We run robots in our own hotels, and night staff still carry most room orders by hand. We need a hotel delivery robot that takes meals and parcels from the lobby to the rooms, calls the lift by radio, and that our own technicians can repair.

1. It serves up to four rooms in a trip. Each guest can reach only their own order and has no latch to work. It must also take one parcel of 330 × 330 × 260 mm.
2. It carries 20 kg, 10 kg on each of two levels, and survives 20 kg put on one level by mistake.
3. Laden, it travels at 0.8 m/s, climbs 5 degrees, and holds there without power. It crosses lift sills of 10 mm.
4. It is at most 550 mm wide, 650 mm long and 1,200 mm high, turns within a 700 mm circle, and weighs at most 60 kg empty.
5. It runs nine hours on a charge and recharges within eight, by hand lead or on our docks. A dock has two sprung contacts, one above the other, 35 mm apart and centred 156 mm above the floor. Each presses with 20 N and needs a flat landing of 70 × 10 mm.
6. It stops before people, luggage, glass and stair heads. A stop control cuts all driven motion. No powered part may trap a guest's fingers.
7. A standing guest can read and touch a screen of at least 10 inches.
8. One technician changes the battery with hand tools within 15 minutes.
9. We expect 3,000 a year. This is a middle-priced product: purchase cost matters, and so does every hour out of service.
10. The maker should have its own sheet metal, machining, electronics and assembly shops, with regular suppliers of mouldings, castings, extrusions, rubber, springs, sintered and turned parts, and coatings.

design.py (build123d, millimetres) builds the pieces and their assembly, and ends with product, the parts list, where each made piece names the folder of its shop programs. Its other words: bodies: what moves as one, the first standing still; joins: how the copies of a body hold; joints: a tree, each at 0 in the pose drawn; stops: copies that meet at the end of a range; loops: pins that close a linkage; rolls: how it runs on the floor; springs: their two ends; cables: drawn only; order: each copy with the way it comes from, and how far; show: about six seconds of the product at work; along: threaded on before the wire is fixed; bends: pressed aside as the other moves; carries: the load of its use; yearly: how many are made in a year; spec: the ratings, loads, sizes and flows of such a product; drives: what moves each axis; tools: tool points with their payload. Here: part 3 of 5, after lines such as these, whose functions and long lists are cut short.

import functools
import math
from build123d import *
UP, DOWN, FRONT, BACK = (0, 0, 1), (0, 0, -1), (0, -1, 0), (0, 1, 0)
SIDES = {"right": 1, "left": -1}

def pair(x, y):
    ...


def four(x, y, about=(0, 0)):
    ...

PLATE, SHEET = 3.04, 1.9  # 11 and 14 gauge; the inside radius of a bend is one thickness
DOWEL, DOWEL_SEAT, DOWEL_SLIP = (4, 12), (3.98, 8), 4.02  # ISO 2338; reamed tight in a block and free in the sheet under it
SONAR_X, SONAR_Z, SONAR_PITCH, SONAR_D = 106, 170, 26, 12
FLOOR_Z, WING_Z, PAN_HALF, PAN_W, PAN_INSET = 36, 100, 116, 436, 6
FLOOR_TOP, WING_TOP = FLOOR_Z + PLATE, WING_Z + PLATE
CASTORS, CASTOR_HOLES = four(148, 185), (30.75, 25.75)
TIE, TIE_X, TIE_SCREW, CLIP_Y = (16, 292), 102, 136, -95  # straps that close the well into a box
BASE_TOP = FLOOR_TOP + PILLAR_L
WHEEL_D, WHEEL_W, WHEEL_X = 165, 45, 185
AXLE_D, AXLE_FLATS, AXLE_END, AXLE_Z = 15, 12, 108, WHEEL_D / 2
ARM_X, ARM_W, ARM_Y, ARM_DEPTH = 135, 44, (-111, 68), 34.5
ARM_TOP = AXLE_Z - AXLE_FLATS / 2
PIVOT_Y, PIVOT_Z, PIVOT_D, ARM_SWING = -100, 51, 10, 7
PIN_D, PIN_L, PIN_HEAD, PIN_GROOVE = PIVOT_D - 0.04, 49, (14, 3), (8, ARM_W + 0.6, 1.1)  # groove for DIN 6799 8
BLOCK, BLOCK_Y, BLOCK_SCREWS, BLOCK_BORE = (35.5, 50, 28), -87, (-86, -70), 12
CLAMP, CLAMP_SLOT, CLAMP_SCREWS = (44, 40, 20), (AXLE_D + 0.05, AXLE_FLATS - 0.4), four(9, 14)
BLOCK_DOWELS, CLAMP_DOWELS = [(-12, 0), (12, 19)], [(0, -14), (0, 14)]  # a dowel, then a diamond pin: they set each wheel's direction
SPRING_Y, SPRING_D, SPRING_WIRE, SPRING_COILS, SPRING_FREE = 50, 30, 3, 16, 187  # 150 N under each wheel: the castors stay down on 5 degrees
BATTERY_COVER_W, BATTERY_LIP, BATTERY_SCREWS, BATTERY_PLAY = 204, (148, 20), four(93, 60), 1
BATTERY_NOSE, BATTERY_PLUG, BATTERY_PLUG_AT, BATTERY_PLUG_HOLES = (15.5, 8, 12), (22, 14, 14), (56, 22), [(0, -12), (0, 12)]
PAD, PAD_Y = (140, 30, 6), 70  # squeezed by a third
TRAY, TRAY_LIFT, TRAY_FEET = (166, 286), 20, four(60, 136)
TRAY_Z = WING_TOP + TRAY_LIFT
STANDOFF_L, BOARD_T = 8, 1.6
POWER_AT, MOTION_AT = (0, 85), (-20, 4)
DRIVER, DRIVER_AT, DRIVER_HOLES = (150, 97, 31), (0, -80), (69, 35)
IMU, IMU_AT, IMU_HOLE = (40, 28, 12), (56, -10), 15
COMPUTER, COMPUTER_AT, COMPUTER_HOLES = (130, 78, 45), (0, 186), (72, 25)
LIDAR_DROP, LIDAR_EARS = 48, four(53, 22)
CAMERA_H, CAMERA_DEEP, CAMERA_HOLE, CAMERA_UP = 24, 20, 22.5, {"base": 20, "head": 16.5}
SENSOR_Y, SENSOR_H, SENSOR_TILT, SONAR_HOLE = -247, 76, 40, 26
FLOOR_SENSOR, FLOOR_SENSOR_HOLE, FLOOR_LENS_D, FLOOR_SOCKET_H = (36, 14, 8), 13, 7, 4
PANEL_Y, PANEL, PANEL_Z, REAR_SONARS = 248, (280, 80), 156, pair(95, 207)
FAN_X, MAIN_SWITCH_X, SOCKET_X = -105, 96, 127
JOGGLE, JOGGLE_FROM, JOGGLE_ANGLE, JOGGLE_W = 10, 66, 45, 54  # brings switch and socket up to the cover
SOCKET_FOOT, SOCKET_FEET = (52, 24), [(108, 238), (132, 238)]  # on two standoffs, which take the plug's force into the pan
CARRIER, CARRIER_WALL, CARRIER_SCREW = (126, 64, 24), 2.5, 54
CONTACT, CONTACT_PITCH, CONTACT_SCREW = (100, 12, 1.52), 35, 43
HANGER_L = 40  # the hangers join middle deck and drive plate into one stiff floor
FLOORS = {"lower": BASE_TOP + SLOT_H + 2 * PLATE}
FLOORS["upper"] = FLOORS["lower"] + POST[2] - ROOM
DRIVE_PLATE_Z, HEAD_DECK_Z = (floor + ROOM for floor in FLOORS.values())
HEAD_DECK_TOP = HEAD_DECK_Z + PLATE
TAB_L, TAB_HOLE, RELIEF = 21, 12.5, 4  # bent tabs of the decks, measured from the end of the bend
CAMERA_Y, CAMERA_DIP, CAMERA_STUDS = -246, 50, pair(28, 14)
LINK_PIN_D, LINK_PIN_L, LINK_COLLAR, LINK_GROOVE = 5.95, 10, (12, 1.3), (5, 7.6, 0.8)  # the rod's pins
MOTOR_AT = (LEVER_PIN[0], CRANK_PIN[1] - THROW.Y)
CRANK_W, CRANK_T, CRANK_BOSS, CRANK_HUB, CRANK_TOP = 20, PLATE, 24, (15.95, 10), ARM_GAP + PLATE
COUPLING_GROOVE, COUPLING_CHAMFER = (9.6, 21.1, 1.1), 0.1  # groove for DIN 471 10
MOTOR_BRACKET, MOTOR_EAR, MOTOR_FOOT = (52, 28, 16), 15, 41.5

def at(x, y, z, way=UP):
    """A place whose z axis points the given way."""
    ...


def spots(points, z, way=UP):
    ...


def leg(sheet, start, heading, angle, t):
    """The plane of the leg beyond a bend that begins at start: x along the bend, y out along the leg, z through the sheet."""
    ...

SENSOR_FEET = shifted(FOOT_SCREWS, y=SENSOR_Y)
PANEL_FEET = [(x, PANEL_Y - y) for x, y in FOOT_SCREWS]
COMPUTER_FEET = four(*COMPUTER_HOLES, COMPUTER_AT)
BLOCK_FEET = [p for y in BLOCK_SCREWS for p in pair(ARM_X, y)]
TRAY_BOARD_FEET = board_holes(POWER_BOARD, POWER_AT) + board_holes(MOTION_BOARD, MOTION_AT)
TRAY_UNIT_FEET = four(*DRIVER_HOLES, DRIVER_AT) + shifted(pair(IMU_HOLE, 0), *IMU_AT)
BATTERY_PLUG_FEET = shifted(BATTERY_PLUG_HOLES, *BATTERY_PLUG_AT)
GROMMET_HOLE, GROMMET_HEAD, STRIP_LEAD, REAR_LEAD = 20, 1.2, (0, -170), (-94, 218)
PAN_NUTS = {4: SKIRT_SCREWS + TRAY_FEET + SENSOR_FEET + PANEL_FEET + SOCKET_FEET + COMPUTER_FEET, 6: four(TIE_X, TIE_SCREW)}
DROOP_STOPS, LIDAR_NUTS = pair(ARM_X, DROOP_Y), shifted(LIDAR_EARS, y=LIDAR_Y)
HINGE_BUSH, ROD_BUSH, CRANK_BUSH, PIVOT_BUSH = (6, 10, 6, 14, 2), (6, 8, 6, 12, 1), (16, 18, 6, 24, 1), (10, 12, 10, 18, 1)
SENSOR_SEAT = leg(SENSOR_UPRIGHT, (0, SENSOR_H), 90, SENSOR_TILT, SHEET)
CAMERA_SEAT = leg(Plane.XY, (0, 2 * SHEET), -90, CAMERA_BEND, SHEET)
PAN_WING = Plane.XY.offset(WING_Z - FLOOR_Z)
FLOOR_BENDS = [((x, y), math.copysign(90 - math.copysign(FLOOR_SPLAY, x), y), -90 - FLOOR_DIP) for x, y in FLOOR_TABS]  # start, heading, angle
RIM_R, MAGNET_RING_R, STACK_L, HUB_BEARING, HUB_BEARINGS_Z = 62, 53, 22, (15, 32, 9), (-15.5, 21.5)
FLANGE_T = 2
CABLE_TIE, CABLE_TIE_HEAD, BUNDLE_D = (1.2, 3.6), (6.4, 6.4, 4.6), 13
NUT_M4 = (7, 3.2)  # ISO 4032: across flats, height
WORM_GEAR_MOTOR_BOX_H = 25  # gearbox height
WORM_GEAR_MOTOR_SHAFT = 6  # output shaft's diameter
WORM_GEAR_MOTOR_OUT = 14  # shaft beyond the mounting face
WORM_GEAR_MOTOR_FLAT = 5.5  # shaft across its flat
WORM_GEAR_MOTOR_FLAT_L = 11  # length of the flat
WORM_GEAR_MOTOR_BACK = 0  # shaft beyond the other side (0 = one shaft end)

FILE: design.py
def make_worm_gear_motor_shaft():
    with BuildPart() as shaft:
        with Locations((0, 0, (WORM_GEAR_MOTOR_OUT - WORM_GEAR_MOTOR_BOX_H - WORM_GEAR_MOTOR_BACK) / 2)):
            Cylinder(WORM_GEAR_MOTOR_SHAFT / 2, WORM_GEAR_MOTOR_OUT + WORM_GEAR_MOTOR_BOX_H + WORM_GEAR_MOTOR_BACK)
        chamfer(shaft.edges().filter_by(GeomType.CIRCLE), 0.4)
        with Locations((WORM_GEAR_MOTOR_FLAT, 0, WORM_GEAR_MOTOR_OUT - WORM_GEAR_MOTOR_FLAT_L / 2)):
            Box(WORM_GEAR_MOTOR_SHAFT, WORM_GEAR_MOTOR_SHAFT, WORM_GEAR_MOTOR_FLAT_L, mode=Mode.SUBTRACT)
        if WORM_GEAR_MOTOR_BACK:
            with Locations((WORM_GEAR_MOTOR_FLAT, 0, WORM_GEAR_MOTOR_FLAT_L / 2 - WORM_GEAR_MOTOR_BOX_H - WORM_GEAR_MOTOR_BACK)):
                Box(WORM_GEAR_MOTOR_SHAFT, WORM_GEAR_MOTOR_SHAFT, WORM_GEAR_MOTOR_FLAT_L, mode=Mode.SUBTRACT)
    return shaft.part


EMERGENCY_STOP_D = 22  # threaded body in the hole
EMERGENCY_STOP_COLLAR = 29.5  # collar diameter
EMERGENCY_STOP_COLLAR_H = 11  # collar height
EMERGENCY_STOP_HEAD = 30  # mushroom head diameter
EMERGENCY_STOP_HEAD_H = 19  # head height
EMERGENCY_STOP_RISE = 39  # head's top above the panel, without a key
EMERGENCY_STOP_TRAVEL = 5  # travel to the latch
EMERGENCY_STOP_KEY_D = 0  # lock barrel in the head, 0 for twist release
EMERGENCY_STOP_PANEL = 2  # panel thickness that it is drawn for
EMERGENCY_STOP_MAX_PANEL = 5  # thickest panel
EMERGENCY_STOP_NUT = 29  # fixing ring diameter
EMERGENCY_STOP_NUT_H = 6  # fixing ring height
EMERGENCY_STOP_DEEP = 47  # depth behind the panel's front, without solder tabs
EMERGENCY_STOP_BLOCK_W = 10  # width of one contact block
EMERGENCY_STOP_BLOCK_L = 38  # length of the contact blocks
EMERGENCY_STOP_BLOCKS = 2  # contact blocks side by side
EMERGENCY_STOP_SCREW = 5.5  # head of a terminal screw, turned from behind (0: solder tabs)
EMERGENCY_STOP_TERM_W = 0  # solder tab's width (0: screw terminals)
EMERGENCY_STOP_TERM_T = 0  # solder tab's thickness
EMERGENCY_STOP_TERM_L = 0  # solder tab's length


def make_emergency_stop_body():
    with BuildPart() as body:
        Cylinder(EMERGENCY_STOP_COLLAR / 2, EMERGENCY_STOP_COLLAR_H, align=(Align.CENTER, Align.CENTER, Align.MIN))
        fillet(body.edges().group_by(Axis.Z)[-1], 1.2)
        Cylinder(EMERGENCY_STOP_D / 2, EMERGENCY_STOP_MAX_PANEL + EMERGENCY_STOP_NUT_H + 2, rotation=(180, 0, 0), align=(Align.CENTER, Align.CENTER, Align.MIN))
        with Locations((0, 0, EMERGENCY_STOP_COLLAR_H)):
            Cylinder(0.41 * EMERGENCY_STOP_D + 0.15, 2 * EMERGENCY_STOP_TRAVEL + 2, mode=Mode.SUBTRACT)  # the head's stem slides here
    return body.part


def make_emergency_stop_head():
    with BuildPart() as head:
        with Locations((0, 0, EMERGENCY_STOP_RISE - EMERGENCY_STOP_HEAD_H / 2)):
            Cylinder(EMERGENCY_STOP_HEAD / 2, EMERGENCY_STOP_HEAD_H)
        fillet(head.edges().group_by(Axis.Z)[-1], 0.5 * EMERGENCY_STOP_HEAD_H)
        fillet(head.edges().group_by(Axis.Z)[0], 1.5)
        with Locations((0, 0, EMERGENCY_STOP_COLLAR_H - 0.8)):
            Cylinder(0.41 * EMERGENCY_STOP_D, EMERGENCY_STOP_RISE - EMERGENCY_STOP_COLLAR_H - 2, align=(Align.CENTER, Align.CENTER, Align.MIN))
        if EMERGENCY_STOP_KEY_D:
            with Locations((0, 0, EMERGENCY_STOP_RISE - 1)):
                Cylinder(EMERGENCY_STOP_KEY_D / 2, 5, align=(Align.CENTER, Align.CENTER, Align.MIN))
            with Locations((0, 0, EMERGENCY_STOP_RISE + 4)):
                Box(2, 0.55 * EMERGENCY_STOP_KEY_D, 6, mode=Mode.SUBTRACT)  # keyway
        else:
            with BuildSketch(Plane.XY.offset(EMERGENCY_STOP_RISE)):  # arrows that show the way to turn
                for a in (0, 120, 240):
                    SlotArc(CenterArc((0, 0), 0.19 * EMERGENCY_STOP_HEAD, a, 60), 0.035 * EMERGENCY_STOP_HEAD)
                    with Locations(Location((0.19 * EMERGENCY_STOP_HEAD * math.cos(math.radians(a)), 0.19 * EMERGENCY_STOP_HEAD * math.sin(math.radians(a)), 0), (0, 0, a + 30))):
                        RegularPolygon(0.07 * EMERGENCY_STOP_HEAD, 3)
            extrude(amount=-0.7, mode=Mode.SUBTRACT)
    return head.part


def make_emergency_stop_nut():
    with BuildPart() as nut:
        with Locations((0, 0, -EMERGENCY_STOP_PANEL - EMERGENCY_STOP_NUT_H / 2)):
            Cylinder(EMERGENCY_STOP_NUT / 2, EMERGENCY_STOP_NUT_H)
            with PolarLocations(EMERGENCY_STOP_NUT / 2, 12):
                Cylinder(0.05 * EMERGENCY_STOP_NUT, EMERGENCY_STOP_NUT_H, mode=Mode.SUBTRACT)
            Cylinder(EMERGENCY_STOP_D / 2, EMERGENCY_STOP_NUT_H, mode=Mode.SUBTRACT)
    return nut.part


def make_emergency_stop_contacts():
    top = -EMERGENCY_STOP_MAX_PANEL - EMERGENCY_STOP_NUT_H - 2
    with BuildPart() as contacts:
        with Locations((0, 0, top - 3)):
            Box(EMERGENCY_STOP_COLLAR, EMERGENCY_STOP_COLLAR, 6)  # coupling on the body's end
        fillet(contacts.edges().filter_by(Axis.Z), 2)
        with Locations((0, 0, (top - 6 - EMERGENCY_STOP_DEEP) / 2)):
            with GridLocations(EMERGENCY_STOP_BLOCK_W, 0, EMERGENCY_STOP_BLOCKS, 1):
                Box(EMERGENCY_STOP_BLOCK_W - 0.3, EMERGENCY_STOP_BLOCK_L, EMERGENCY_STOP_DEEP + top - 6)
        if EMERGENCY_STOP_SCREW:
            with GridLocations(EMERGENCY_STOP_BLOCK_W, EMERGENCY_STOP_BLOCK_L, EMERGENCY_STOP_BLOCKS, 2):
                with Locations((0, 0, 8 - EMERGENCY_STOP_DEEP)):
                    Box(4.5, 12, 4.5, mode=Mode.SUBTRACT)  # the wire goes in at the block's end
            with GridLocations(EMERGENCY_STOP_BLOCK_W, EMERGENCY_STOP_BLOCK_L - 10, EMERGENCY_STOP_BLOCKS, 2):
                with Locations((0, 0, -EMERGENCY_STOP_DEEP)):
                    Cylinder(EMERGENCY_STOP_SCREW / 2 + 0.5, 6, mode=Mode.SUBTRACT)
                with Locations((0, 0, 2.2 - EMERGENCY_STOP_DEEP)):
                    Cylinder(EMERGENCY_STOP_SCREW / 2, 2.4)  # terminal screw, sunk
                with Locations((0, 0, 1 - EMERGENCY_STOP_DEEP)):
                    Box(EMERGENCY_STOP_SCREW, 1, 1.6, mode=Mode.SUBTRACT)
        else:
            with Locations((0, 0, -EMERGENCY_STOP_DEEP - EMERGENCY_STOP_TERM_L / 2)):
                with GridLocations(EMERGENCY_STOP_BLOCK_W, EMERGENCY_STOP_BLOCK_L - 1.6 * EMERGENCY_STOP_TERM_W, EMERGENCY_STOP_BLOCKS, 2):
                    Box(EMERGENCY_STOP_TERM_W, EMERGENCY_STOP_TERM_T, EMERGENCY_STOP_TERM_L)
    return contacts.part


PANEL_PUSH_BUTTON_BARREL = 16  # barrel thread, major diameter
PANEL_PUSH_BUTTON_HEAD = 18  # head diameter
PANEL_PUSH_BUTTON_HEAD_H = 2  # head height
PANEL_PUSH_BUTTON_BUTTON = 12  # button diameter
PANEL_PUSH_BUTTON_RAISE = 0.3  # how far the button stands above the head
PANEL_PUSH_BUTTON_TRAVEL = 2.5  # button travel
PANEL_PUSH_BUTTON_THREAD_L = 15  # threaded length behind the panel's front
PANEL_PUSH_BUTTON_DEPTH = 26  # depth behind the panel's front, without the tabs
PANEL_PUSH_BUTTON_TABS = [[-4.0, 0], [0, 0], [4.0, 0]]  # tabs' places, x and y
PANEL_PUSH_BUTTON_TAB_L = 7  # tab length
PANEL_PUSH_BUTTON_NUT = 18  # nut across flats
PANEL_PUSH_BUTTON_PANEL = 2  # panel thickness for which the nut is drawn
PANEL_PUSH_BUTTON_RING = []  # diameter of the light ring, on lit sizes


def make_panel_push_button_body():
    with BuildPart() as body:
        with Locations((0, 0, PANEL_PUSH_BUTTON_HEAD_H / 2)):
            Cylinder(PANEL_PUSH_BUTTON_HEAD / 2, PANEL_PUSH_BUTTON_HEAD_H)
        chamfer(body.edges().sort_by(Axis.Z)[-1], 0.8)
        with Locations((0, 0, -PANEL_PUSH_BUTTON_THREAD_L / 2)):
            Cylinder(PANEL_PUSH_BUTTON_BARREL / 2, PANEL_PUSH_BUTTON_THREAD_L)
        with Locations((0, 0, -PANEL_PUSH_BUTTON_DEPTH / 2)):
            Cylinder(PANEL_PUSH_BUTTON_BARREL / 2 - 1, PANEL_PUSH_BUTTON_DEPTH)  # plastic switch block
        with Locations(*[(x, y, -PANEL_PUSH_BUTTON_DEPTH - PANEL_PUSH_BUTTON_TAB_L / 2) for x, y in PANEL_PUSH_BUTTON_TABS]):
            Box(0.5, 2.2 if PANEL_PUSH_BUTTON_BARREL < 14 else 2.8, PANEL_PUSH_BUTTON_TAB_L)
        with Locations(*[Location((x, y, -PANEL_PUSH_BUTTON_DEPTH - PANEL_PUSH_BUTTON_TAB_L + 2), (0, 90, 0)) for x, y in PANEL_PUSH_BUTTON_TABS]):
            Cylinder(0.6, 1, mode=Mode.SUBTRACT)
        for ring in PANEL_PUSH_BUTTON_RING:  # light ring round the button
            with Locations((0, 0, PANEL_PUSH_BUTTON_HEAD_H)):
                Cylinder(ring / 2, 0.5, mode=Mode.SUBTRACT)
        with Locations((0, 0, PANEL_PUSH_BUTTON_HEAD_H - 2.6 - PANEL_PUSH_BUTTON_TRAVEL)):
            Cylinder(PANEL_PUSH_BUTTON_BUTTON / 2 + 0.1, 9, align=(Align.CENTER, Align.CENTER, Align.MIN), mode=Mode.SUBTRACT)
    return body.part


def make_panel_push_button_button():
    with BuildPart() as button:
        with Locations((0, 0, PANEL_PUSH_BUTTON_HEAD_H - 2.5)):
            Cylinder(PANEL_PUSH_BUTTON_BUTTON / 2, 2.5 + PANEL_PUSH_BUTTON_RAISE, align=(Align.CENTER, Align.CENTER, Align.MIN))
        fillet(button.edges().sort_by(Axis.Z)[-1], 0.25)
    return button.part


def make_panel_push_button_nut():
    with BuildPart() as nut:
        with BuildSketch(Plane.XY.offset(-PANEL_PUSH_BUTTON_PANEL)):
            RegularPolygon(PANEL_PUSH_BUTTON_NUT / 2, 6, major_radius=False)
            Circle(PANEL_PUSH_BUTTON_BARREL / 2 + 0.04, mode=Mode.SUBTRACT)
        extrude(amount=-3)
    return nut.part


ROUND_ROCKER_SWITCH_HOLE = 20  # hole in the panel
ROUND_ROCKER_SWITCH_BEZEL = 23  # bezel's diameter
ROUND_ROCKER_SWITCH_LIP = 2  # bezel's height above the panel
ROUND_ROCKER_SWITCH_GRIP = SHEET  # its wings are drawn as they sit behind this panel
ROUND_ROCKER_SWITCH_PANEL_MAX = 2.5  # thickest panel
ROUND_ROCKER_SWITCH_DEPTH = 14  # body behind the panel's front, without terminals
ROUND_ROCKER_SWITCH_BALL = 16.6  # rocker's diameter
ROUND_ROCKER_SWITCH_TIP = 10  # rocker's tilt to either side
ROUND_ROCKER_SWITCH_TABS = [(0, -3.5), (0, 3.5)]  # terminals' places
ROUND_ROCKER_SWITCH_TAB = 4.8  # terminals' width
ROUND_ROCKER_SWITCH_TAB_T = 0.8  # terminals' thickness
ROUND_ROCKER_SWITCH_TAB_L = 8  # terminals' length


def make_round_rocker_switch_body():
    r, down = ROUND_ROCKER_SWITCH_HOLE / 2 - 0.15, (Align.CENTER, Align.CENTER, Align.MAX)
    with BuildPart() as body:
        Cylinder(ROUND_ROCKER_SWITCH_BEZEL / 2, ROUND_ROCKER_SWITCH_LIP, align=(Align.CENTER, Align.CENTER, Align.MIN))
        fillet(body.edges().group_by(Axis.Z)[-1], ROUND_ROCKER_SWITCH_LIP / 2)
        Cylinder(r, ROUND_ROCKER_SWITCH_DEPTH, align=down)
        with BuildSketch(Plane.XZ):
            for s in (-1, 1):
                with BuildLine():
                    Polyline((s * (r - 1), -ROUND_ROCKER_SWITCH_GRIP), (s * (r + 0.15), -ROUND_ROCKER_SWITCH_GRIP), (s * (r + 0.9), -ROUND_ROCKER_SWITCH_PANEL_MAX - 0.4), (s * (r - 0.2), -ROUND_ROCKER_SWITCH_DEPTH + 1), (s * (r - 1), -ROUND_ROCKER_SWITCH_DEPTH + 1), close=True)
                make_face()
        extrude(amount=2.5, both=True)  # sprung wings: their slope grips the hole's back edge at any panel thickness
        Sphere(ROUND_ROCKER_SWITCH_BALL / 2 + 0.2, mode=Mode.SUBTRACT)  # the seat that the rocker tips in
        with Locations(*[(x, y, 0.5 - ROUND_ROCKER_SWITCH_DEPTH) for x, y in ROUND_ROCKER_SWITCH_TABS]):
            Box(ROUND_ROCKER_SWITCH_TAB, ROUND_ROCKER_SWITCH_TAB_T, ROUND_ROCKER_SWITCH_TAB_L + 0.5, align=down)
        with Locations(*[Location((x, y, 3 - ROUND_ROCKER_SWITCH_DEPTH - ROUND_ROCKER_SWITCH_TAB_L), (90, 0, 0)) for x, y in ROUND_ROCKER_SWITCH_TABS]):
            Cylinder(ROUND_ROCKER_SWITCH_TAB / 6, 2, mode=Mode.SUBTRACT)
    return body.part

def make_round_rocker_switch_rocker():
    r, up = ROUND_ROCKER_SWITCH_BALL / 2, ROUND_ROCKER_SWITCH_LIP - 0.2
    with BuildPart() as rocker:
        with Locations(Location((0, 0, 0), (ROUND_ROCKER_SWITCH_TIP, 0, 0))):
            Sphere(r)  # a ball cut to a rocker, so that it tips in its seat without a gap
            with Locations((0, 0, -r / 2)):
                Box(2 * r, 2 * r, r, align=(Align.CENTER, Align.CENTER, Align.MAX), mode=Mode.SUBTRACT)
            for side, align in ((1, Align.MIN), (-1, Align.MAX)):
                with Locations(Location((0, 0, up), (side * ROUND_ROCKER_SWITCH_TIP, 0, 0))):
                    Box(3 * r, 3 * r, 2 * r, align=(Align.CENTER, align, Align.MIN), mode=Mode.SUBTRACT)
            with Locations(Location((0, 0, up), (ROUND_ROCKER_SWITCH_TIP, 0, 0))):
                with Locations((0, r / 2, 0)):
                    Box(r / 12, r / 3, 0.4, mode=Mode.SUBTRACT)  # I
            with Locations(Location((0, 0, up), (-ROUND_ROCKER_SWITCH_TIP, 0, 0))):
                with Locations((0, -r / 2, 0)):
                    Torus(r / 6, r / 24, mode=Mode.SUBTRACT)  # O
    return rocker.part


CIRCULAR_GX_RING = 3  # pins on the circle
CIRCULAR_GX_MID = 0  # pins in the middle, 0 or 1
CIRCULAR_GX_PC = 7.6  # pins' circle
CIRCULAR_GX_PIND = 2  # pin diameter
CIRCULAR_GX_THREAD = 16  # thread, pitch 1 mm
CIRCULAR_GX_FRONT = 11.5  # from the panel's back to the front end
CIRCULAR_GX_FLANGE = 19  # flange diameter
CIRCULAR_GX_FT = 2.5  # flange thickness
CIRCULAR_GX_REAR = 16  # diameter behind the flange
CIRCULAR_GX_BACK = 7.5  # from the panel's back to the insert's end
CIRCULAR_GX_CUP = 4.5  # length of the solder cups
CIRCULAR_GX_L = 23.5  # length overall
CIRCULAR_GX_INSIDE = 13.2  # bore for the plug
CIRCULAR_GX_NUT = 18  # nut across flats
CIRCULAR_GX_NUTT = 2  # nut thickness


def make_circular_gx_shell():
    with BuildPart() as shell:
        with BuildSketch(Plane.XY.offset(-CIRCULAR_GX_BACK)):
            Circle(CIRCULAR_GX_REAR / 2)
        extrude(amount=CIRCULAR_GX_BACK)
        with BuildSketch(Plane.XY.offset(-CIRCULAR_GX_FT)):
            Circle(CIRCULAR_GX_FLANGE / 2)
        extrude(amount=CIRCULAR_GX_FT)
        with BuildSketch():
            Circle(CIRCULAR_GX_THREAD / 2)
        extrude(amount=CIRCULAR_GX_FRONT)
        chamfer(shell.faces().sort_by(Axis.Z)[-1].edges(), 0.4)
        Cylinder(CIRCULAR_GX_INSIDE / 2, 3 * CIRCULAR_GX_L, mode=Mode.SUBTRACT)
        with Locations((0, CIRCULAR_GX_INSIDE / 2, 0)):  # the slot for the plug's key
            Box(2.2, 1.2, CIRCULAR_GX_FRONT + 1, align=(Align.CENTER, Align.CENTER, Align.MIN), mode=Mode.SUBTRACT)
    return shell.part


def make_circular_gx_insert():
    with BuildPart() as insert:
        with Locations((0, 0, -CIRCULAR_GX_BACK)):
            Cylinder(CIRCULAR_GX_INSIDE / 2 - 0.03, CIRCULAR_GX_BACK + 1, align=(Align.CENTER, Align.CENTER, Align.MIN))
        with PolarLocations(CIRCULAR_GX_PC / 2, CIRCULAR_GX_RING, start_angle=90 + 180 / CIRCULAR_GX_RING):
            Cylinder(CIRCULAR_GX_PIND / 2 + 0.03, 3 * CIRCULAR_GX_L, mode=Mode.SUBTRACT)
        if CIRCULAR_GX_MID:
            Cylinder(CIRCULAR_GX_PIND / 2 + 0.03, 3 * CIRCULAR_GX_L, mode=Mode.SUBTRACT)
    return insert.part


def make_circular_gx_pins():
    with BuildPart() as pins:
        with BuildSketch(Plane.XY.offset(-CIRCULAR_GX_BACK - CIRCULAR_GX_CUP)) as ends:
            with PolarLocations(CIRCULAR_GX_PC / 2, CIRCULAR_GX_RING, start_angle=90 + 180 / CIRCULAR_GX_RING):
                Circle(CIRCULAR_GX_PIND / 2)
            if CIRCULAR_GX_MID:
                Circle(CIRCULAR_GX_PIND / 2)
        extrude(amount=CIRCULAR_GX_L - 2)
        chamfer(pins.faces().group_by(Axis.Z)[-1].edges(), 0.2 * CIRCULAR_GX_PIND)
        with BuildSketch(Plane.XY.offset(-CIRCULAR_GX_BACK - CIRCULAR_GX_CUP)):  # hollow ends for the solder
            with PolarLocations(CIRCULAR_GX_PC / 2, CIRCULAR_GX_RING, start_angle=90 + 180 / CIRCULAR_GX_RING):
                Circle(0.32 * CIRCULAR_GX_PIND)
            if CIRCULAR_GX_MID:
                Circle(0.32 * CIRCULAR_GX_PIND)
        extrude(amount=CIRCULAR_GX_CUP - 0.5, mode=Mode.SUBTRACT)
    return pins.part


def make_circular_gx_nut():
    with BuildPart() as nut:
        with BuildSketch(Plane.XY.offset(2)):
            RegularPolygon(CIRCULAR_GX_NUT / 2, 6, major_radius=False)
            Circle(CIRCULAR_GX_THREAD / 2 + 0.04, mode=Mode.SUBTRACT)
        extrude(amount=CIRCULAR_GX_NUTT)
    return nut.part


FAN_S = 60  # side of the square frame
FAN_T = 15  # depth of the frame
FAN_P = 50  # pitch of the four screw holes
FAN_HOLE = 4.3  # screw hole
FAN_FL = 7.5  # thickness of each of the two flanges
FAN_BORE = 57  # air duct's inner diameter
FAN_HUB = 29  # rotor hub's diameter
FAN_BLADES = 7  # blades
FAN_ARMS = 3  # struts that hold the motor
FAN_ARM = 2.4  # depth of the struts
FAN_WIRE = 1.2  # lead's outer diameter


def make_fan_frame():
    with BuildPart() as frame:
        with BuildSketch(Plane.XY, Plane.XY.offset(FAN_T - FAN_FL)):
            RectangleRounded(FAN_S, FAN_S, (FAN_S - FAN_P) * 0.42)
        extrude(amount=FAN_FL)
        with Locations((0, 0, FAN_T / 2)):
            Cylinder(FAN_S / 2 - 0.2, FAN_T)
            Cylinder(FAN_BORE / 2, FAN_T, mode=Mode.SUBTRACT)
        with Locations((0, 0, FAN_ARM / 2)):
            Cylinder(FAN_HUB / 2, FAN_ARM)  # motor's base, with the circuit board inside
        reach = (FAN_BORE + 1 - FAN_HUB) / 2 + 1
        for k in range(FAN_ARMS):
            with Locations(Location((0, 0, 0), (0, 0, 360 / FAN_ARMS * k - 90)) * Location((FAN_HUB / 2 - 1 + reach / 2, 0, FAN_ARM / 2))):
                Box(reach, 2 * FAN_WIRE + 1.4, FAN_ARM)
        with Locations(*[(x, y, FAN_T / 2) for x in (-FAN_P / 2, FAN_P / 2) for y in (-FAN_P / 2, FAN_P / 2)]):
            Cylinder(FAN_HOLE / 2, FAN_T, mode=Mode.SUBTRACT)
        with Locations((0, -FAN_HUB / 2 + 1 - FAN_S / 2, FAN_WIRE / 2)):
            Box(2 * FAN_WIRE + 0.1, FAN_S, FAN_WIRE + 0.1, mode=Mode.SUBTRACT)  # the leads' channel, out through the flange
    return frame.part


def make_fan_rotor():
    low, high = FAN_ARM + 0.4, FAN_T - 0.5
    tall, tip = high - low - 0.8, FAN_BORE / 2 - 0.012 * FAN_S - 0.1
    with BuildPart() as blade:
        for r, lean in ((FAN_HUB / 2 - 0.6, 48), (tip + 2, 28)):
            c, s = math.cos(math.radians(lean)), math.sin(math.radians(lean))
            half = tall / s / 2 * 0.94
            with BuildSketch(Plane((r, 0, (low + high) / 2), (0, c, s), (1, 0, 0))):
                with BuildLine():
                    ThreePointArc((-half, 0), (0, half * 0.14 + 0.5 + FAN_S / 150), (half, 0))
                    ThreePointArc((half, 0), (0, half * 0.14), (-half, 0))
                make_face()
        loft()
        with Locations((0, 0, (low + high) / 2)):
            Cylinder(tip, high - low, mode=Mode.INTERSECT)
    with BuildPart() as rotor:
        with Locations((0, 0, (low + high) / 2)):
            Cylinder(FAN_HUB / 2, high - low)
        fillet(rotor.edges().group_by(Axis.Z)[-1], FAN_HUB * 0.04)
        for k in range(FAN_BLADES):
            add(blade.part.rotate(Axis.Z, 360 / FAN_BLADES * k))
    return rotor.part


def make_fan_leads():
    start, end = -FAN_HUB / 2 + 0.9, -FAN_S / 2 - 12  # the first 12 mm of about 300
    with BuildPart() as leads:
        with Locations(*[Location((x, (start + end) / 2, FAN_WIRE / 2), (90, 0, 0)) for x in (-FAN_WIRE / 2, FAN_WIRE / 2)]):
            Cylinder(FAN_WIRE / 2 - 0.02, start - end)
    return leads.part


SPRING_PIN_D = 3  # nominal diameter: that of the drilled hole
SPRING_PIN_L = 16  # length
SPRING_PIN_WALL = 0.6  # wall thickness
SPRING_PIN_CHAMFER = 0.6  # length of the tapered ends
SPRING_PIN_SLOT = 0.36  # slot width, fitted


def make_spring_pin_pin():
    with BuildPart() as pin:
        with Locations((0, 0, -SPRING_PIN_L / 2)):
            Cylinder(SPRING_PIN_D / 2, SPRING_PIN_L)
            chamfer(pin.edges().filter_by(GeomType.CIRCLE), SPRING_PIN_CHAMFER, 0.5 * SPRING_PIN_WALL)
            Cylinder(SPRING_PIN_D / 2 - SPRING_PIN_WALL, SPRING_PIN_L, mode=Mode.SUBTRACT)
        with Locations((0, -SPRING_PIN_D / 2, -SPRING_PIN_L / 2)):
            Box(SPRING_PIN_SLOT, SPRING_PIN_D, SPRING_PIN_L, mode=Mode.SUBTRACT)
    return pin.part


HEXAGON_STANDOFF_MALE_M = 4  # both threads, major diameter
HEXAGON_STANDOFF_MALE_PITCH = 0.7  # thread pitch
HEXAGON_STANDOFF_MALE_L = 20  # length of the hexagon, the height that it gives
HEXAGON_STANDOFF_MALE_STUD = 8  # stud length
HEXAGON_STANDOFF_MALE_AF = 7  # width across flats
HEXAGON_STANDOFF_MALE_DEPTH = 8  # female thread depth


def make_hexagon_standoff_male_standoff():
    up, down = (Align.CENTER, Align.CENTER, Align.MIN), (Align.CENTER, Align.CENTER, Align.MAX)
    with BuildPart() as standoff:
        Cylinder(0.59 * HEXAGON_STANDOFF_MALE_AF, HEXAGON_STANDOFF_MALE_L, align=up)
        chamfer(standoff.edges().filter_by(GeomType.CIRCLE), 0.08 * HEXAGON_STANDOFF_MALE_AF)  # turned ends, which cut the hexagon's corners
        with BuildSketch():
            RegularPolygon(HEXAGON_STANDOFF_MALE_AF / 2, 6, major_radius=False, rotation=30)
        extrude(amount=HEXAGON_STANDOFF_MALE_L, mode=Mode.INTERSECT)
        with Locations((0, 0, HEXAGON_STANDOFF_MALE_L)):
            Cylinder(HEXAGON_STANDOFF_MALE_M / 2, HEXAGON_STANDOFF_MALE_DEPTH, align=down, mode=Mode.SUBTRACT)  # female thread, at its major diameter
        Cylinder(HEXAGON_STANDOFF_MALE_M / 2 - 0.65 * HEXAGON_STANDOFF_MALE_PITCH, 1.5 * HEXAGON_STANDOFF_MALE_PITCH, align=down)  # undercut
        with Locations((0, 0, -1.5 * HEXAGON_STANDOFF_MALE_PITCH)):
            Cylinder(HEXAGON_STANDOFF_MALE_M / 2, HEXAGON_STANDOFF_MALE_STUD - 1.5 * HEXAGON_STANDOFF_MALE_PITCH, align=down)  # stud
        chamfer(standoff.edges().group_by(Axis.Z)[0], 0.6 * HEXAGON_STANDOFF_MALE_PITCH)
    return standoff.part


RING_TERMINAL_BARE_HOLE = 4.3  # hole in the palm
RING_TERMINAL_BARE_B = 8  # palm width
RING_TERMINAL_BARE_T = 1.6  # palm thickness
RING_TERMINAL_BARE_L = 18  # length overall
RING_TERMINAL_BARE_TUBE = 4.2  # tube diameter
RING_TERMINAL_BARE_INNER = 2.6  # tube bore
RING_TERMINAL_BARE_BARREL = 7  # tube length for the crimp


def make_ring_terminal_bare_lug():
    end = RING_TERMINAL_BARE_L - RING_TERMINAL_BARE_B / 2
    with BuildPart() as lug:
        with BuildSketch():
            Circle(RING_TERMINAL_BARE_B / 2)
            with Locations((RING_TERMINAL_BARE_B / 4, 0)):
                Rectangle(RING_TERMINAL_BARE_B / 2 + 0.2, RING_TERMINAL_BARE_B)
            Circle(RING_TERMINAL_BARE_HOLE / 2, mode=Mode.SUBTRACT)
        extrude(amount=RING_TERMINAL_BARE_T)
        with BuildSketch(Plane.YZ.offset(RING_TERMINAL_BARE_B / 2)):  # the flat palm opens into the tube
            with Locations((0, RING_TERMINAL_BARE_T / 2)):
                RectangleRounded(RING_TERMINAL_BARE_B, RING_TERMINAL_BARE_T, 0.2 * RING_TERMINAL_BARE_T)
        with BuildSketch(Plane.YZ.offset(end - RING_TERMINAL_BARE_BARREL)):
            with Locations((0, RING_TERMINAL_BARE_TUBE / 2)):
                RectangleRounded(RING_TERMINAL_BARE_TUBE, RING_TERMINAL_BARE_TUBE, RING_TERMINAL_BARE_TUBE / 2 - 0.02)  # as good as round
        loft()
        with BuildSketch(Plane.YZ.offset(end - RING_TERMINAL_BARE_BARREL)):
            with Locations((0, RING_TERMINAL_BARE_TUBE / 2)):
                Circle(RING_TERMINAL_BARE_TUBE / 2)
        extrude(amount=RING_TERMINAL_BARE_BARREL)
        with BuildSketch(Plane.YZ.offset(end)):
            with Locations((0, RING_TERMINAL_BARE_TUBE / 2)):
                Circle(RING_TERMINAL_BARE_INNER / 2)
        extrude(amount=-RING_TERMINAL_BARE_BARREL, mode=Mode.SUBTRACT)
        with Locations((end - RING_TERMINAL_BARE_BARREL + 1.3, 0, RING_TERMINAL_BARE_TUBE)):
            Cylinder(0.8, RING_TERMINAL_BARE_TUBE, mode=Mode.SUBTRACT)  # to see that the wire is home
    return lug.part


HEXAGON_STANDOFF_M = 4  # thread, major diameter
HEXAGON_STANDOFF_L = HANGER_L  # length
HEXAGON_STANDOFF_AF = 7  # width across flats
HEXAGON_STANDOFF_DEPTH = 10  # thread depth from each end; half of L where it runs right through


def make_hexagon_standoff_standoff():
    up = (Align.CENTER, Align.CENTER, Align.MIN)
    with BuildPart() as standoff:
        Cylinder(0.59 * HEXAGON_STANDOFF_AF, HEXAGON_STANDOFF_L, align=up)
        chamfer(standoff.edges().filter_by(GeomType.CIRCLE), 0.08 * HEXAGON_STANDOFF_AF)  # turned ends, which cut the hexagon's corners
        with BuildSketch():
            RegularPolygon(HEXAGON_STANDOFF_AF / 2, 6, major_radius=False, rotation=30)
        extrude(amount=HEXAGON_STANDOFF_L, mode=Mode.INTERSECT)
        with Locations((0, 0, 0), (0, 0, HEXAGON_STANDOFF_L - HEXAGON_STANDOFF_DEPTH)):
            Cylinder(HEXAGON_STANDOFF_M / 2, HEXAGON_STANDOFF_DEPTH, align=up, mode=Mode.SUBTRACT)  # threads, at their major diameter
    return standoff.part


P_CLIP_D = 6  # diameter of the cable or bundle that it holds
P_CLIP_W = 10  # width of the band
P_CLIP_T = 1.2  # thickness of the band
P_CLIP_BEND = 1  # inner radius of the upper leg's bend
P_CLIP_HOLE = 4.4  # screw hole
P_CLIP_HX = 11.0  # from the cable's axis to the screw
P_CLIP_END = 16.0  # from the cable's axis to the legs' end


def make_p_clip_band():
    r, b = P_CLIP_D / 2 + P_CLIP_T / 2, P_CLIP_BEND + P_CLIP_T / 2  # to the middle of the band: the loop, the upper leg's bend
    zl, zu = r + P_CLIP_T / 2, 1.5 * P_CLIP_T + 0.2
    fall = math.asin((zl - zu - b) / (r + b))
    xb = (r + b) * math.cos(fall)
    deg = math.degrees(fall)
    with BuildPart() as band:
        with BuildLine(Plane.XZ) as path:
            Line((P_CLIP_END, P_CLIP_T / 2), (0, P_CLIP_T / 2))
            CenterArc((0, zl), r, -90, -270 - deg)
            CenterArc((xb, zu + b), b, 180 - deg, 90 + deg)
            Line((xb, zu), (P_CLIP_END, zu))
        with BuildSketch(Plane(origin=(P_CLIP_END, 0, P_CLIP_T / 2), x_dir=(0, 1, 0), z_dir=(-1, 0, 0))):
            Rectangle(P_CLIP_W, P_CLIP_T)
        sweep(path=path.line)
        with Locations((P_CLIP_HX, 0)):
            Cylinder(P_CLIP_HOLE / 2, 10, mode=Mode.SUBTRACT)
        fillet(band.edges().filter_by(Axis.Z).group_by(Axis.X)[-1], 0.4 * P_CLIP_W)  # the legs' rounded ends
    return band.part


CIRCLIP_T = 1  # ring thickness
CIRCLIP_LUG = 3.3  # height of the lugs, across the ring
CIRCLIP_B = 1.8  # ring's width opposite the gap
CIRCLIP_HOLE = 1.5  # plier holes
CIRCLIP_WIDE = 3  # width of a lug, along the ring
CIRCLIP_GAP = 2.4  # gap between the lugs, fitted


def make_circlip():
    inner = COUPLING_GROOVE[0] / 2  # it sits on the groove's floor
    across = CIRCLIP_GAP / 2 + CIRCLIP_WIDE / 2  # from the middle to a plier hole
    with BuildPart() as ring:
        with BuildSketch() as flat:
            with Locations((0, 0.2 * CIRCLIP_B)):
                Circle(inner + 0.8 * CIRCLIP_B)  # off centre: the ring thins towards its lugs
            with Locations(*pair(across, -0.6 * inner)):
                Rectangle(CIRCLIP_WIDE, inner + CIRCLIP_LUG, align=(Align.CENTER, Align.MAX))
            Circle(inner + CIRCLIP_LUG, mode=Mode.INTERSECT)
            Circle(inner, mode=Mode.SUBTRACT)
            Rectangle(CIRCLIP_GAP, inner + 2 * CIRCLIP_LUG, align=(Align.CENTER, Align.MAX), mode=Mode.SUBTRACT)
            fillet(flat.vertices(), 0.15 * CIRCLIP_B)
            down = math.sqrt((inner + CIRCLIP_LUG - CIRCLIP_HOLE) ** 2 - across ** 2)
            with Locations(*pair(across, -down)):
                Circle(CIRCLIP_HOLE / 2, mode=Mode.SUBTRACT)  # for the pliers
        extrude(amount=CIRCLIP_T)
    return ring.part


SWIVEL_CASTOR_PLATE_D = 75  # wheel diameter
SWIVEL_CASTOR_PLATE_W = 25  # tread width
SWIVEL_CASTOR_PLATE_H = 100  # total height, floor to plate top
SWIVEL_CASTOR_PLATE_PL = 77  # plate length
SWIVEL_CASTOR_PLATE_PW = 67  # plate width
SWIVEL_CASTOR_PLATE_PT = 2.5  # plate thickness
SWIVEL_CASTOR_PLATE_HX = 61.5  # bolt holes apart, along the plate's length
SWIVEL_CASTOR_PLATE_HY = 51.5  # bolt holes apart, along its width
SWIVEL_CASTOR_PLATE_HOLE = 8.2  # bolt hole
SWIVEL_CASTOR_PLATE_OFF = 24  # axle behind the swivel axis
SWIVEL_CASTOR_PLATE_HUB = 32  # hub length, between the fork's legs
SWIVEL_CASTOR_PLATE_AXLE = 8  # axle bolt
SWIVEL_CASTOR_PLATE_T = 2.5  # fork sheet thickness
SWIVEL_CASTOR_PLATE_RACE = 50  # diameter of the swivel bearing
SWIVEL_CASTOR_PLATE_RH = 9  # height of the swivel bearing


def make_swivel_castor_plate_plate():
    with BuildPart() as plate:
        with Locations((0, 0, -SWIVEL_CASTOR_PLATE_PT / 2)):
            Box(SWIVEL_CASTOR_PLATE_PL, SWIVEL_CASTOR_PLATE_PW, SWIVEL_CASTOR_PLATE_PT)
        fillet(plate.edges().filter_by(Axis.Z), 2.5 * SWIVEL_CASTOR_PLATE_PT)
        with GridLocations(SWIVEL_CASTOR_PLATE_HX, SWIVEL_CASTOR_PLATE_HY, 2, 2):
            Hole(SWIVEL_CASTOR_PLATE_HOLE / 2)
        with Locations((0, 0, -SWIVEL_CASTOR_PLATE_PT)):  # upper ball race
            Cone(0.36 * SWIVEL_CASTOR_PLATE_RACE, 0.46 * SWIVEL_CASTOR_PLATE_RACE, 0.45 * SWIVEL_CASTOR_PLATE_RH, rotation=(180, 0, 0), align=(Align.CENTER, Align.CENTER, Align.MIN))
        floor = SWIVEL_CASTOR_PLATE_PT + SWIVEL_CASTOR_PLATE_RH + SWIVEL_CASTOR_PLATE_T
        with Locations((0, 0, -floor / 2 - 0.2)):  # king pin, riveted under the fork
            Cylinder(SWIVEL_CASTOR_PLATE_AXLE / 2 + 1, floor + 0.4 - SWIVEL_CASTOR_PLATE_PT)
        with Locations((0, 0, -floor - 0.2)):
            Cone(0.8 * SWIVEL_CASTOR_PLATE_AXLE + 1, 0.6 * SWIVEL_CASTOR_PLATE_AXLE, 0.3 * SWIVEL_CASTOR_PLATE_AXLE, rotation=(180, 0, 0), align=(Align.CENTER, Align.CENTER, Align.MIN))
        Cylinder(0.8 * SWIVEL_CASTOR_PLATE_AXLE, SWIVEL_CASTOR_PLATE_PT, mode=Mode.SUBTRACT)  # the pin's head lies sunk in the plate
    return plate.part


def make_swivel_castor_plate_fork():
    top, axle = -SWIVEL_CASTOR_PLATE_PT - SWIVEL_CASTOR_PLATE_RH, SWIVEL_CASTOR_PLATE_D / 2 - SWIVEL_CASTOR_PLATE_H
    with BuildPart() as fork:
        with BuildSketch(Plane.YZ):  # bent sheet: a crown and two legs
            with Locations((0, top - SWIVEL_CASTOR_PLATE_H)):
                RectangleRounded(SWIVEL_CASTOR_PLATE_HUB + 2 * SWIVEL_CASTOR_PLATE_T, 2 * SWIVEL_CASTOR_PLATE_H, 2.5 * SWIVEL_CASTOR_PLATE_T)
                RectangleRounded(SWIVEL_CASTOR_PLATE_HUB, 2 * SWIVEL_CASTOR_PLATE_H - 2 * SWIVEL_CASTOR_PLATE_T, 1.5 * SWIVEL_CASTOR_PLATE_T, mode=Mode.SUBTRACT)
        extrude(amount=2 * SWIVEL_CASTOR_PLATE_D, both=True)
        with BuildSketch(Plane.XZ):  # outline from the side
            with Locations((-SWIVEL_CASTOR_PLATE_OFF, axle)):
                Circle(1.3 * SWIVEL_CASTOR_PLATE_AXLE)
            with Locations((0, top - SWIVEL_CASTOR_PLATE_RH / 2)):
                Rectangle(SWIVEL_CASTOR_PLATE_RACE, SWIVEL_CASTOR_PLATE_RH)
            make_hull()
        extrude(amount=SWIVEL_CASTOR_PLATE_D, both=True, mode=Mode.INTERSECT)
        with Locations((0, 0, top)):  # lower ball race
            Cone(SWIVEL_CASTOR_PLATE_RACE / 2, 0.46 * SWIVEL_CASTOR_PLATE_RACE, 0.5 * SWIVEL_CASTOR_PLATE_RH, align=(Align.CENTER, Align.CENTER, Align.MIN))
        with Locations((0, 0, top)):
            Cylinder(SWIVEL_CASTOR_PLATE_AXLE / 2 + 1.1, 3 * SWIVEL_CASTOR_PLATE_RH, mode=Mode.SUBTRACT)
        with Locations(Location((-SWIVEL_CASTOR_PLATE_OFF, 0, axle), (90, 0, 0))):
            Cylinder(SWIVEL_CASTOR_PLATE_AXLE / 2, SWIVEL_CASTOR_PLATE_HUB + 2 * SWIVEL_CASTOR_PLATE_T + 1.6 * SWIVEL_CASTOR_PLATE_AXLE)
        for side in (-1, 1):  # bolt head and nut
            with BuildSketch(Plane((-SWIVEL_CASTOR_PLATE_OFF, side * (SWIVEL_CASTOR_PLATE_HUB / 2 + SWIVEL_CASTOR_PLATE_T), axle), (1, 0, 0), (0, side, 0))):
                RegularPolygon(0.8 * SWIVEL_CASTOR_PLATE_AXLE, 6, major_radius=False)
            extrude(amount=0.65 * SWIVEL_CASTOR_PLATE_AXLE)
    return fork.part


def make_swivel_castor_plate_wheel():
    with BuildPart() as wheel:
        with Locations(Location((-SWIVEL_CASTOR_PLATE_OFF, 0, SWIVEL_CASTOR_PLATE_D / 2 - SWIVEL_CASTOR_PLATE_H), (90, 0, 0))):
            Cylinder(SWIVEL_CASTOR_PLATE_D / 2, SWIVEL_CASTOR_PLATE_W)
        fillet(wheel.edges().filter_by(GeomType.CIRCLE), 0.16 * SWIVEL_CASTOR_PLATE_W)
        for side in (-1, 1):
            with Locations(Location((-SWIVEL_CASTOR_PLATE_OFF, side * SWIVEL_CASTOR_PLATE_W / 2, SWIVEL_CASTOR_PLATE_D / 2 - SWIVEL_CASTOR_PLATE_H), (90, 0, 0))):
                Cylinder(0.38 * SWIVEL_CASTOR_PLATE_D, 0.06 * SWIVEL_CASTOR_PLATE_W, mode=Mode.SUBTRACT)  # the rim lies in from the tread
                Cylinder(0.33 * SWIVEL_CASTOR_PLATE_D, 0.6 * SWIVEL_CASTOR_PLATE_W, mode=Mode.SUBTRACT)
        with Locations(Location((-SWIVEL_CASTOR_PLATE_OFF, 0, SWIVEL_CASTOR_PLATE_D / 2 - SWIVEL_CASTOR_PLATE_H), (90, 0, 0))):
            Cylinder(0.9 * SWIVEL_CASTOR_PLATE_AXLE + 2, SWIVEL_CASTOR_PLATE_HUB - 0.4)
            Cylinder(SWIVEL_CASTOR_PLATE_AXLE / 2 + 0.1, 2 * SWIVEL_CASTOR_PLATE_HUB, mode=Mode.SUBTRACT)
    return wheel.part


# ---------------------------------------------------------------- places, joins and order of assembly

PLACES, BODIES, JOINS = {}, {"frame": []}, []


def put(piece, places, way=None, travel=40, body="frame", join=None):
    """Lists copies of a piece and gives their step; unless a way is given, they come from their own +z."""
    places = [places] if isinstance(places, Location) else list(places)
    names = []
    for place in places:
        PLACES.setdefault(piece, []).append(place)
        names.append(last(piece))
    BODIES.setdefault(body, []).extend(names)
    JOINS.extend([name, last(join[0]), join[1]] for name in names if join)
    return {"put": names, "from": [round(v, 6) for v in way or Plane(places[0]).z_dir], "travel": travel}


def last(piece):
    return f"{piece}-{len(PLACES[piece])}"


def together(*steps):
    """The parts of one bought unit go in as one."""
    return {**steps[0], "put": [name for step in steps for name in step["put"]]}


def unit(pieces, place, **how):
    return together(*[put(piece, place, **how) for piece in pieces])


def bench(name, steps, way=UP, travel=100):
    """A group that is built aside, and then fitted."""
    return [{"group": name, "steps": steps}, {"put": ["@" + name], "from": list(way), "travel": travel}]


def on(place, points, z=0, way=UP):
    return [place * spot for spot in spots(points, z, way)]


def grommets(sheet, points, z):
    return put("Grommet", spots(points, z), join=(sheet, "snap"))


def inserts(moulding, places):
    return put("Insert M4", places, join=(moulding, "press"))  # knurled, and melted in


def nuts(sheet, m, points, z, way=DOWN, **how):
    return put(f"Clinch nut M{m}", spots(points, z, way), travel=15, join=(sheet, "press"), **how)


def dowelled(name, piece, place, points, **how):
    """A block takes its dowel and its diamond pin on the bench, the lands square to the line between them, and is set down on them."""
    (x, y), (u, v) = points
    pins = {"Dowel": Pos(x, y, DOWEL_SEAT[1] - DOWEL[1]), "Diamond pin": Pos(u, v) * Rot(0, 0, math.degrees(math.atan2(v - y, u - x)))}
    return bench(name, [put(piece, place, **how),
                        *[put(pin, place * seat, DOWN, 15, join=(piece, "press"), **how) for pin, seat in pins.items()]], UP, 80)


HALF_TURN, FLIP = Rot(0, 0, 180), Rot(0, 180, 0)
TRAY_BOARD_Z = TRAY_Z + STANDOFF_L
SENSOR_PLACE, CAMERA_PLACE = Pos(0, SENSOR_Y, WING_TOP), Pos(0, CAMERA_Y, HEAD_DECK_TOP)
BASE_CAMERA = SENSOR_PLACE * SENSOR_SEAT.location * Pos(0, CAMERA_UP["base"]) * FLIP
HEAD_CAMERA = CAMERA_PLACE * CAMERA_SEAT.location * Pos(0, CAMERA_UP["head"]) * FLIP
FLOOR_SENSORS = [Pos(0, 0, FLOOR_Z) * leg(PAN_WING, *bend, PLATE).location * Pos(0, TAB_HOLE) * FLIP for bend in FLOOR_BENDS]
PANEL_FACE = at(0, PANEL_Y, PANEL_Z, BACK)
FAN_PLACE = at(FAN_X, PANEL_Y - SHEET, PANEL_Z, FRONT) * HALF_TURN
DOOR_BOARD_Z, SCREEN_COMPUTER_Z = FLOORS["lower"] - PLATE + STANDOFF_L, HEAD_DECK_Z + STANDOFF_L
CASTOR_NAMES = [f"{end} {side}" for end in ("front", "rear") for side in SIDES]
BUTTON_NAMES = ["power button", "release button"]
TRUNK_TIES = [floor + GROMMET_HEAD + CABLE_TIE_HEAD[1] / 2 for floor in FLOORS.values()]
BUFFER = ["Buffer stud", "Buffer rubber"]
DOORS = [(f"{tier} {name}", tier, side) for tier in FLOORS for name, side in SIDES.items()]
GEAR_PLATES = {"lower": ("Drive plate", DRIVE_PLATE_Z + PLATE, 1), "upper": ("Middle deck", FLOORS["upper"] - PLATE, -1)}  # its face, and the way that looks
MOTOR_SEAT, ROD_Z = Pos(0, 0, -PLATE - MOTOR_BRACKET[2]), CRANK_TOP + LINK_COLLAR[1] + ROD_BUSH[4] + 0.1


def facing(side):
    return Location() if side > 0 else HALF_TURN


def gear(tier, side, point=MOTOR_AT):
    """A place on the plate that carries a tier's door gear: z toward the other tier, x outboard."""
    _, z, way = GEAR_PLATES[tier]
    return at(side * point[0], point[1], z, (0, 0, way)) * facing(side)


def chassis_steps():
    steps = [put("Chassis pan", Pos(0, 0, FLOOR_Z)),
             *[nuts("Chassis pan", m, points, WING_Z) for m, points in PAN_NUTS.items()], nuts("Chassis pan", 6, DROOP_STOPS, FLOOR_Z),
             nuts("Chassis pan", 5, BATTERY_SCREWS, FLOOR_TOP, UP), grommets("Chassis pan", [STRIP_LEAD, REAR_LEAD], WING_TOP)]
    for place in FLOOR_SENSORS:
        steps += [put("Floor sensor", place, travel=10), put("Screw M3x8", on(place, pair(FLOOR_SENSOR_HOLE, 0), -PLATE, DOWN))]
    for name, place in zip(CASTOR_NAMES, spots(CASTORS, WING_Z)):
        trailing = place * Rot(0, 0, -90)
        steps.append(together(put("Castor plate", place, DOWN, 80), put("Castor fork", trailing, body=f"{name} fork"),
                              put("Castor wheel", trailing, body=f"{name} castor")))
        steps += [put("Screw M8x16", on(place, four(*CASTOR_HOLES), -SWIVEL_CASTOR_PLATE_PT, DOWN)), put("Lock nut M8", on(place, four(*CASTOR_HOLES), PLATE))]
    for name, place in zip(SIDES, spots(pair(ARM_X, BLOCK_Y), FLOOR_TOP)):
        steps += dowelled(f"{name} block", "Pivot block", place, BLOCK_DOWELS)
    return steps + [put("Screw M6x16", spots(BLOCK_FEET, FLOOR_Z, DOWN)),
                    *[unit(BUFFER, place, travel=80) for place in spots(DROOP_STOPS, FLOOR_TOP)]]


def wheel_steps(name, side):
    arm, wheel, outboard = f"{name} arm", f"{name} wheel", (side, 0, 0)
    web, hub = Pos(side * ARM_X, 0, ARM_TOP - PLATE), at(side * WHEEL_X, 0, AXLE_Z, outboard)
    pin = at(side * (ARM_X - ARM_W / 2), PIVOT_Y, PIVOT_Z, outboard)
    bushes = [put("Pivot bush", at(side * ARM_X + way * BLOCK[0] / 2, PIVOT_Y, PIVOT_Z, (way, 0, 0)), travel=15) for way in (1, -1)]
    JOINS.extend([step["put"][0], f"Pivot block-{1 if side > 0 else 2}", "press"] for step in bushes)
    drive = [put("Suspension arm", web, body=arm), nuts("Suspension arm", 6, [(side * ARM_X, SPRING_Y)], ARM_TOP - PLATE, body=arm),
             together(put("Hub motor stator", hub, UP, 100, arm), put("Hub motor brake", hub, body=arm),
                      unit(["Hub motor rotor", "Hub motor tyre", "Hub motor brake disc"], hub, body=wheel),
                      put("Hub motor bearing", [hub * Pos(0, 0, z) for z in HUB_BEARINGS_Z], body=wheel)),
             *dowelled(f"{name} clamp", "Axle clamp", web * Pos(0, 0, PLATE + AXLE_FLATS - CLAMP_SLOT[1]), CLAMP_DOWELS, body=arm),
             put("Screw M5x16", on(web, CLAMP_SCREWS, 0, DOWN), body=arm),
             unit(["Bump stud", "Bump rubber"], web * Pos(0, SPRING_Y, PLATE), body=arm)]
    return [*bushes, *bench(f"{name} drive", drive, UP, 130),
            put("Pivot pin", pin, (-side, 0, 0), 60, arm),
            put("E-clip", pin * Pos(0, 0, PIN_GROOVE[1] + 0.05) * facing(side), UP, 30, arm),
            *bench(f"{name} tie", [put("Pan tie", Pos(side * TIE_X, 0, WING_TOP)), nuts("Pan tie", 4, [(side * TIE_X, CLIP_Y)], WING_TOP)]),
            put("Screw M6x12", spots([p for p in PAN_NUTS[6] if p[0] * side > 0], WING_TOP + PLATE)),
            put("Cable clip", Pos(side * (TIE_X - P_CLIP_HX), CLIP_Y, WING_TOP + PLATE) * facing(side)),
            put("Screw M4x10", Pos(side * TIE_X, CLIP_Y, WING_TOP + PLATE + 2 * P_CLIP_T + 0.2))]


def power_steps():
    tray = [put("Battery tray", Pos(0, 0, TRAY_Z)),
            put("Clinch standoff", spots(TRAY_BOARD_FEET + TRAY_UNIT_FEET, TRAY_Z), DOWN, join=("Battery tray", "press")),
            nuts("Battery tray", 3, BATTERY_PLUG_FEET, TRAY_Z),
            put("Battery plug", Pos(*BATTERY_PLUG_AT, TRAY_Z + SHEET)), put("Screw M3x6", spots(BATTERY_PLUG_FEET, TRAY_Z + SHEET + FLANGE_T)),
            put("Battery pad", spots([(0, PAD_Y), (0, -PAD_Y)], TRAY_Z, DOWN), join=("Battery tray", "glue"))]
    return [put("Tray standoff", spots(TRAY_FEET + SOCKET_FEET, WING_TOP)),
            *bench("tray", tray),
            put("Screw M4x8", spots(TRAY_FEET, TRAY_Z + SHEET)),
            put("Power board", Pos(*POWER_AT, TRAY_BOARD_Z)),
            put("Motion board", Pos(*MOTION_AT, TRAY_BOARD_Z)),
            put("Screw M3x6", spots(TRAY_BOARD_FEET, TRAY_BOARD_Z + BOARD_T)),
            put("Servo driver", Pos(*DRIVER_AT, TRAY_BOARD_Z)),
            put("Inertial unit", Pos(*IMU_AT, TRAY_BOARD_Z)),
            put("Screw M3x6", spots(TRAY_UNIT_FEET, TRAY_BOARD_Z + FLANGE_T)),
            put("Navigation computer", Pos(*COMPUTER_AT, WING_TOP), travel=70),
            put("Screw M4x8", spots(COMPUTER_FEET, WING_TOP + FLANGE_T))]


def camera_steps(piece, place, hole):
    return [put(piece, place), put("Screw M3x6", on(place, pair(hole, 0), -SHEET, DOWN), travel=10)]


def sonar_steps(places):
    return [put("Sonar", places), put("Screw M3x6", [p for place in places for p in on(place, pair(SONAR_HOLE, 0), -SHEET, DOWN)])]


def sensor_steps():
    front = [put("Sensor bracket", SENSOR_PLACE), *camera_steps("Base camera", BASE_CAMERA, CAMERA_HOLE),
             *sonar_steps([at(x, SENSOR_Y, z, FRONT) for x, z in pair(SONAR_X, SONAR_Z)])]
    return [*bench("front sensors", front), put("Screw M4x8", spots(SENSOR_FEET, WING_TOP + SHEET))]


TERMINALS = [place * HALF_TURN for place in on(PANEL_FACE, four(CONTACT_SCREW, CONTACT_PITCH / 2)[::2], CARRIER[2] - CARRIER_WALL - NUT_M4[1], DOWN)]


def charging_steps():
    bolts, inside = four(CONTACT_SCREW, CONTACT_PITCH / 2), CARRIER[2] - CARRIER_WALL
    socket = PANEL_FACE * Pos(SOCKET_X, 0, JOGGLE - SHEET)
    switch = PANEL_FACE * Pos(MAIN_SWITCH_X, 0, JOGGLE)
    contacts = [put("Contact carrier", PANEL_FACE),
                put("Charging strip", on(PANEL_FACE, [(0, y) for x, y in bolts[::2]], CARRIER[2])),
                put("Screw M4x16", on(PANEL_FACE, bolts[::2], CARRIER[2] + CONTACT[2])),
                put("Screw M4x12", on(PANEL_FACE, bolts[1::2], CARRIER[2] + CONTACT[2])),
                put("Nut M4", on(PANEL_FACE, bolts[::2], inside, DOWN)),
                put("Ring terminal", TERMINALS),  # between two nuts, with no plastic in its clamp
                put("Lock nut M4", on(PANEL_FACE, bolts[::2], inside - NUT_M4[1] - RING_TERMINAL_BARE_T, DOWN) + on(PANEL_FACE, bolts[1::2], inside, DOWN))]
    panel = [put("Rear panel", Pos(0, PANEL_Y, WING_TOP) * HALF_TURN),
             put("Clinch nut M3", on(PANEL_FACE, four(FAN_P / 2, FAN_P / 2, (FAN_X, 0))), join=("Rear panel", "press")),
             unit(["Fan frame", "Fan rotor", "Fan leads"], FAN_PLACE),
             put("Screw M3x20", on(FAN_PLACE, four(FAN_P / 2, FAN_P / 2), FAN_T)),
             *sonar_steps([at(x, PANEL_Y, z, BACK) for x, z in REAR_SONARS]),
             together(put("Main switch body", switch, join=("Rear panel", "snap")), put("Main switch rocker", switch)),
             together(put("Charging socket shell", socket, FRONT),
                      put("Charging socket insert", socket, join=("Charging socket shell", "crimp")),  # fixed in its shell as sold
                      put("Charging socket pins", socket)),
             put("Charging socket nut", socket * Pos(0, 0, SHEET - 2)),
             *bench("contacts", contacts, BACK, 40),
             put("Tapping screw 3.5x13", on(PANEL_FACE, pair(CARRIER_SCREW, 0), -SHEET, DOWN))]
    return [*bench("rear panel", panel), put("Screw M4x8", spots(PANEL_FEET, WING_TOP + SHEET) + spots(SOCKET_FEET, TRAY_Z + SHEET))]

LIDAR_Z = BASE_TOP - LIDAR_DROP
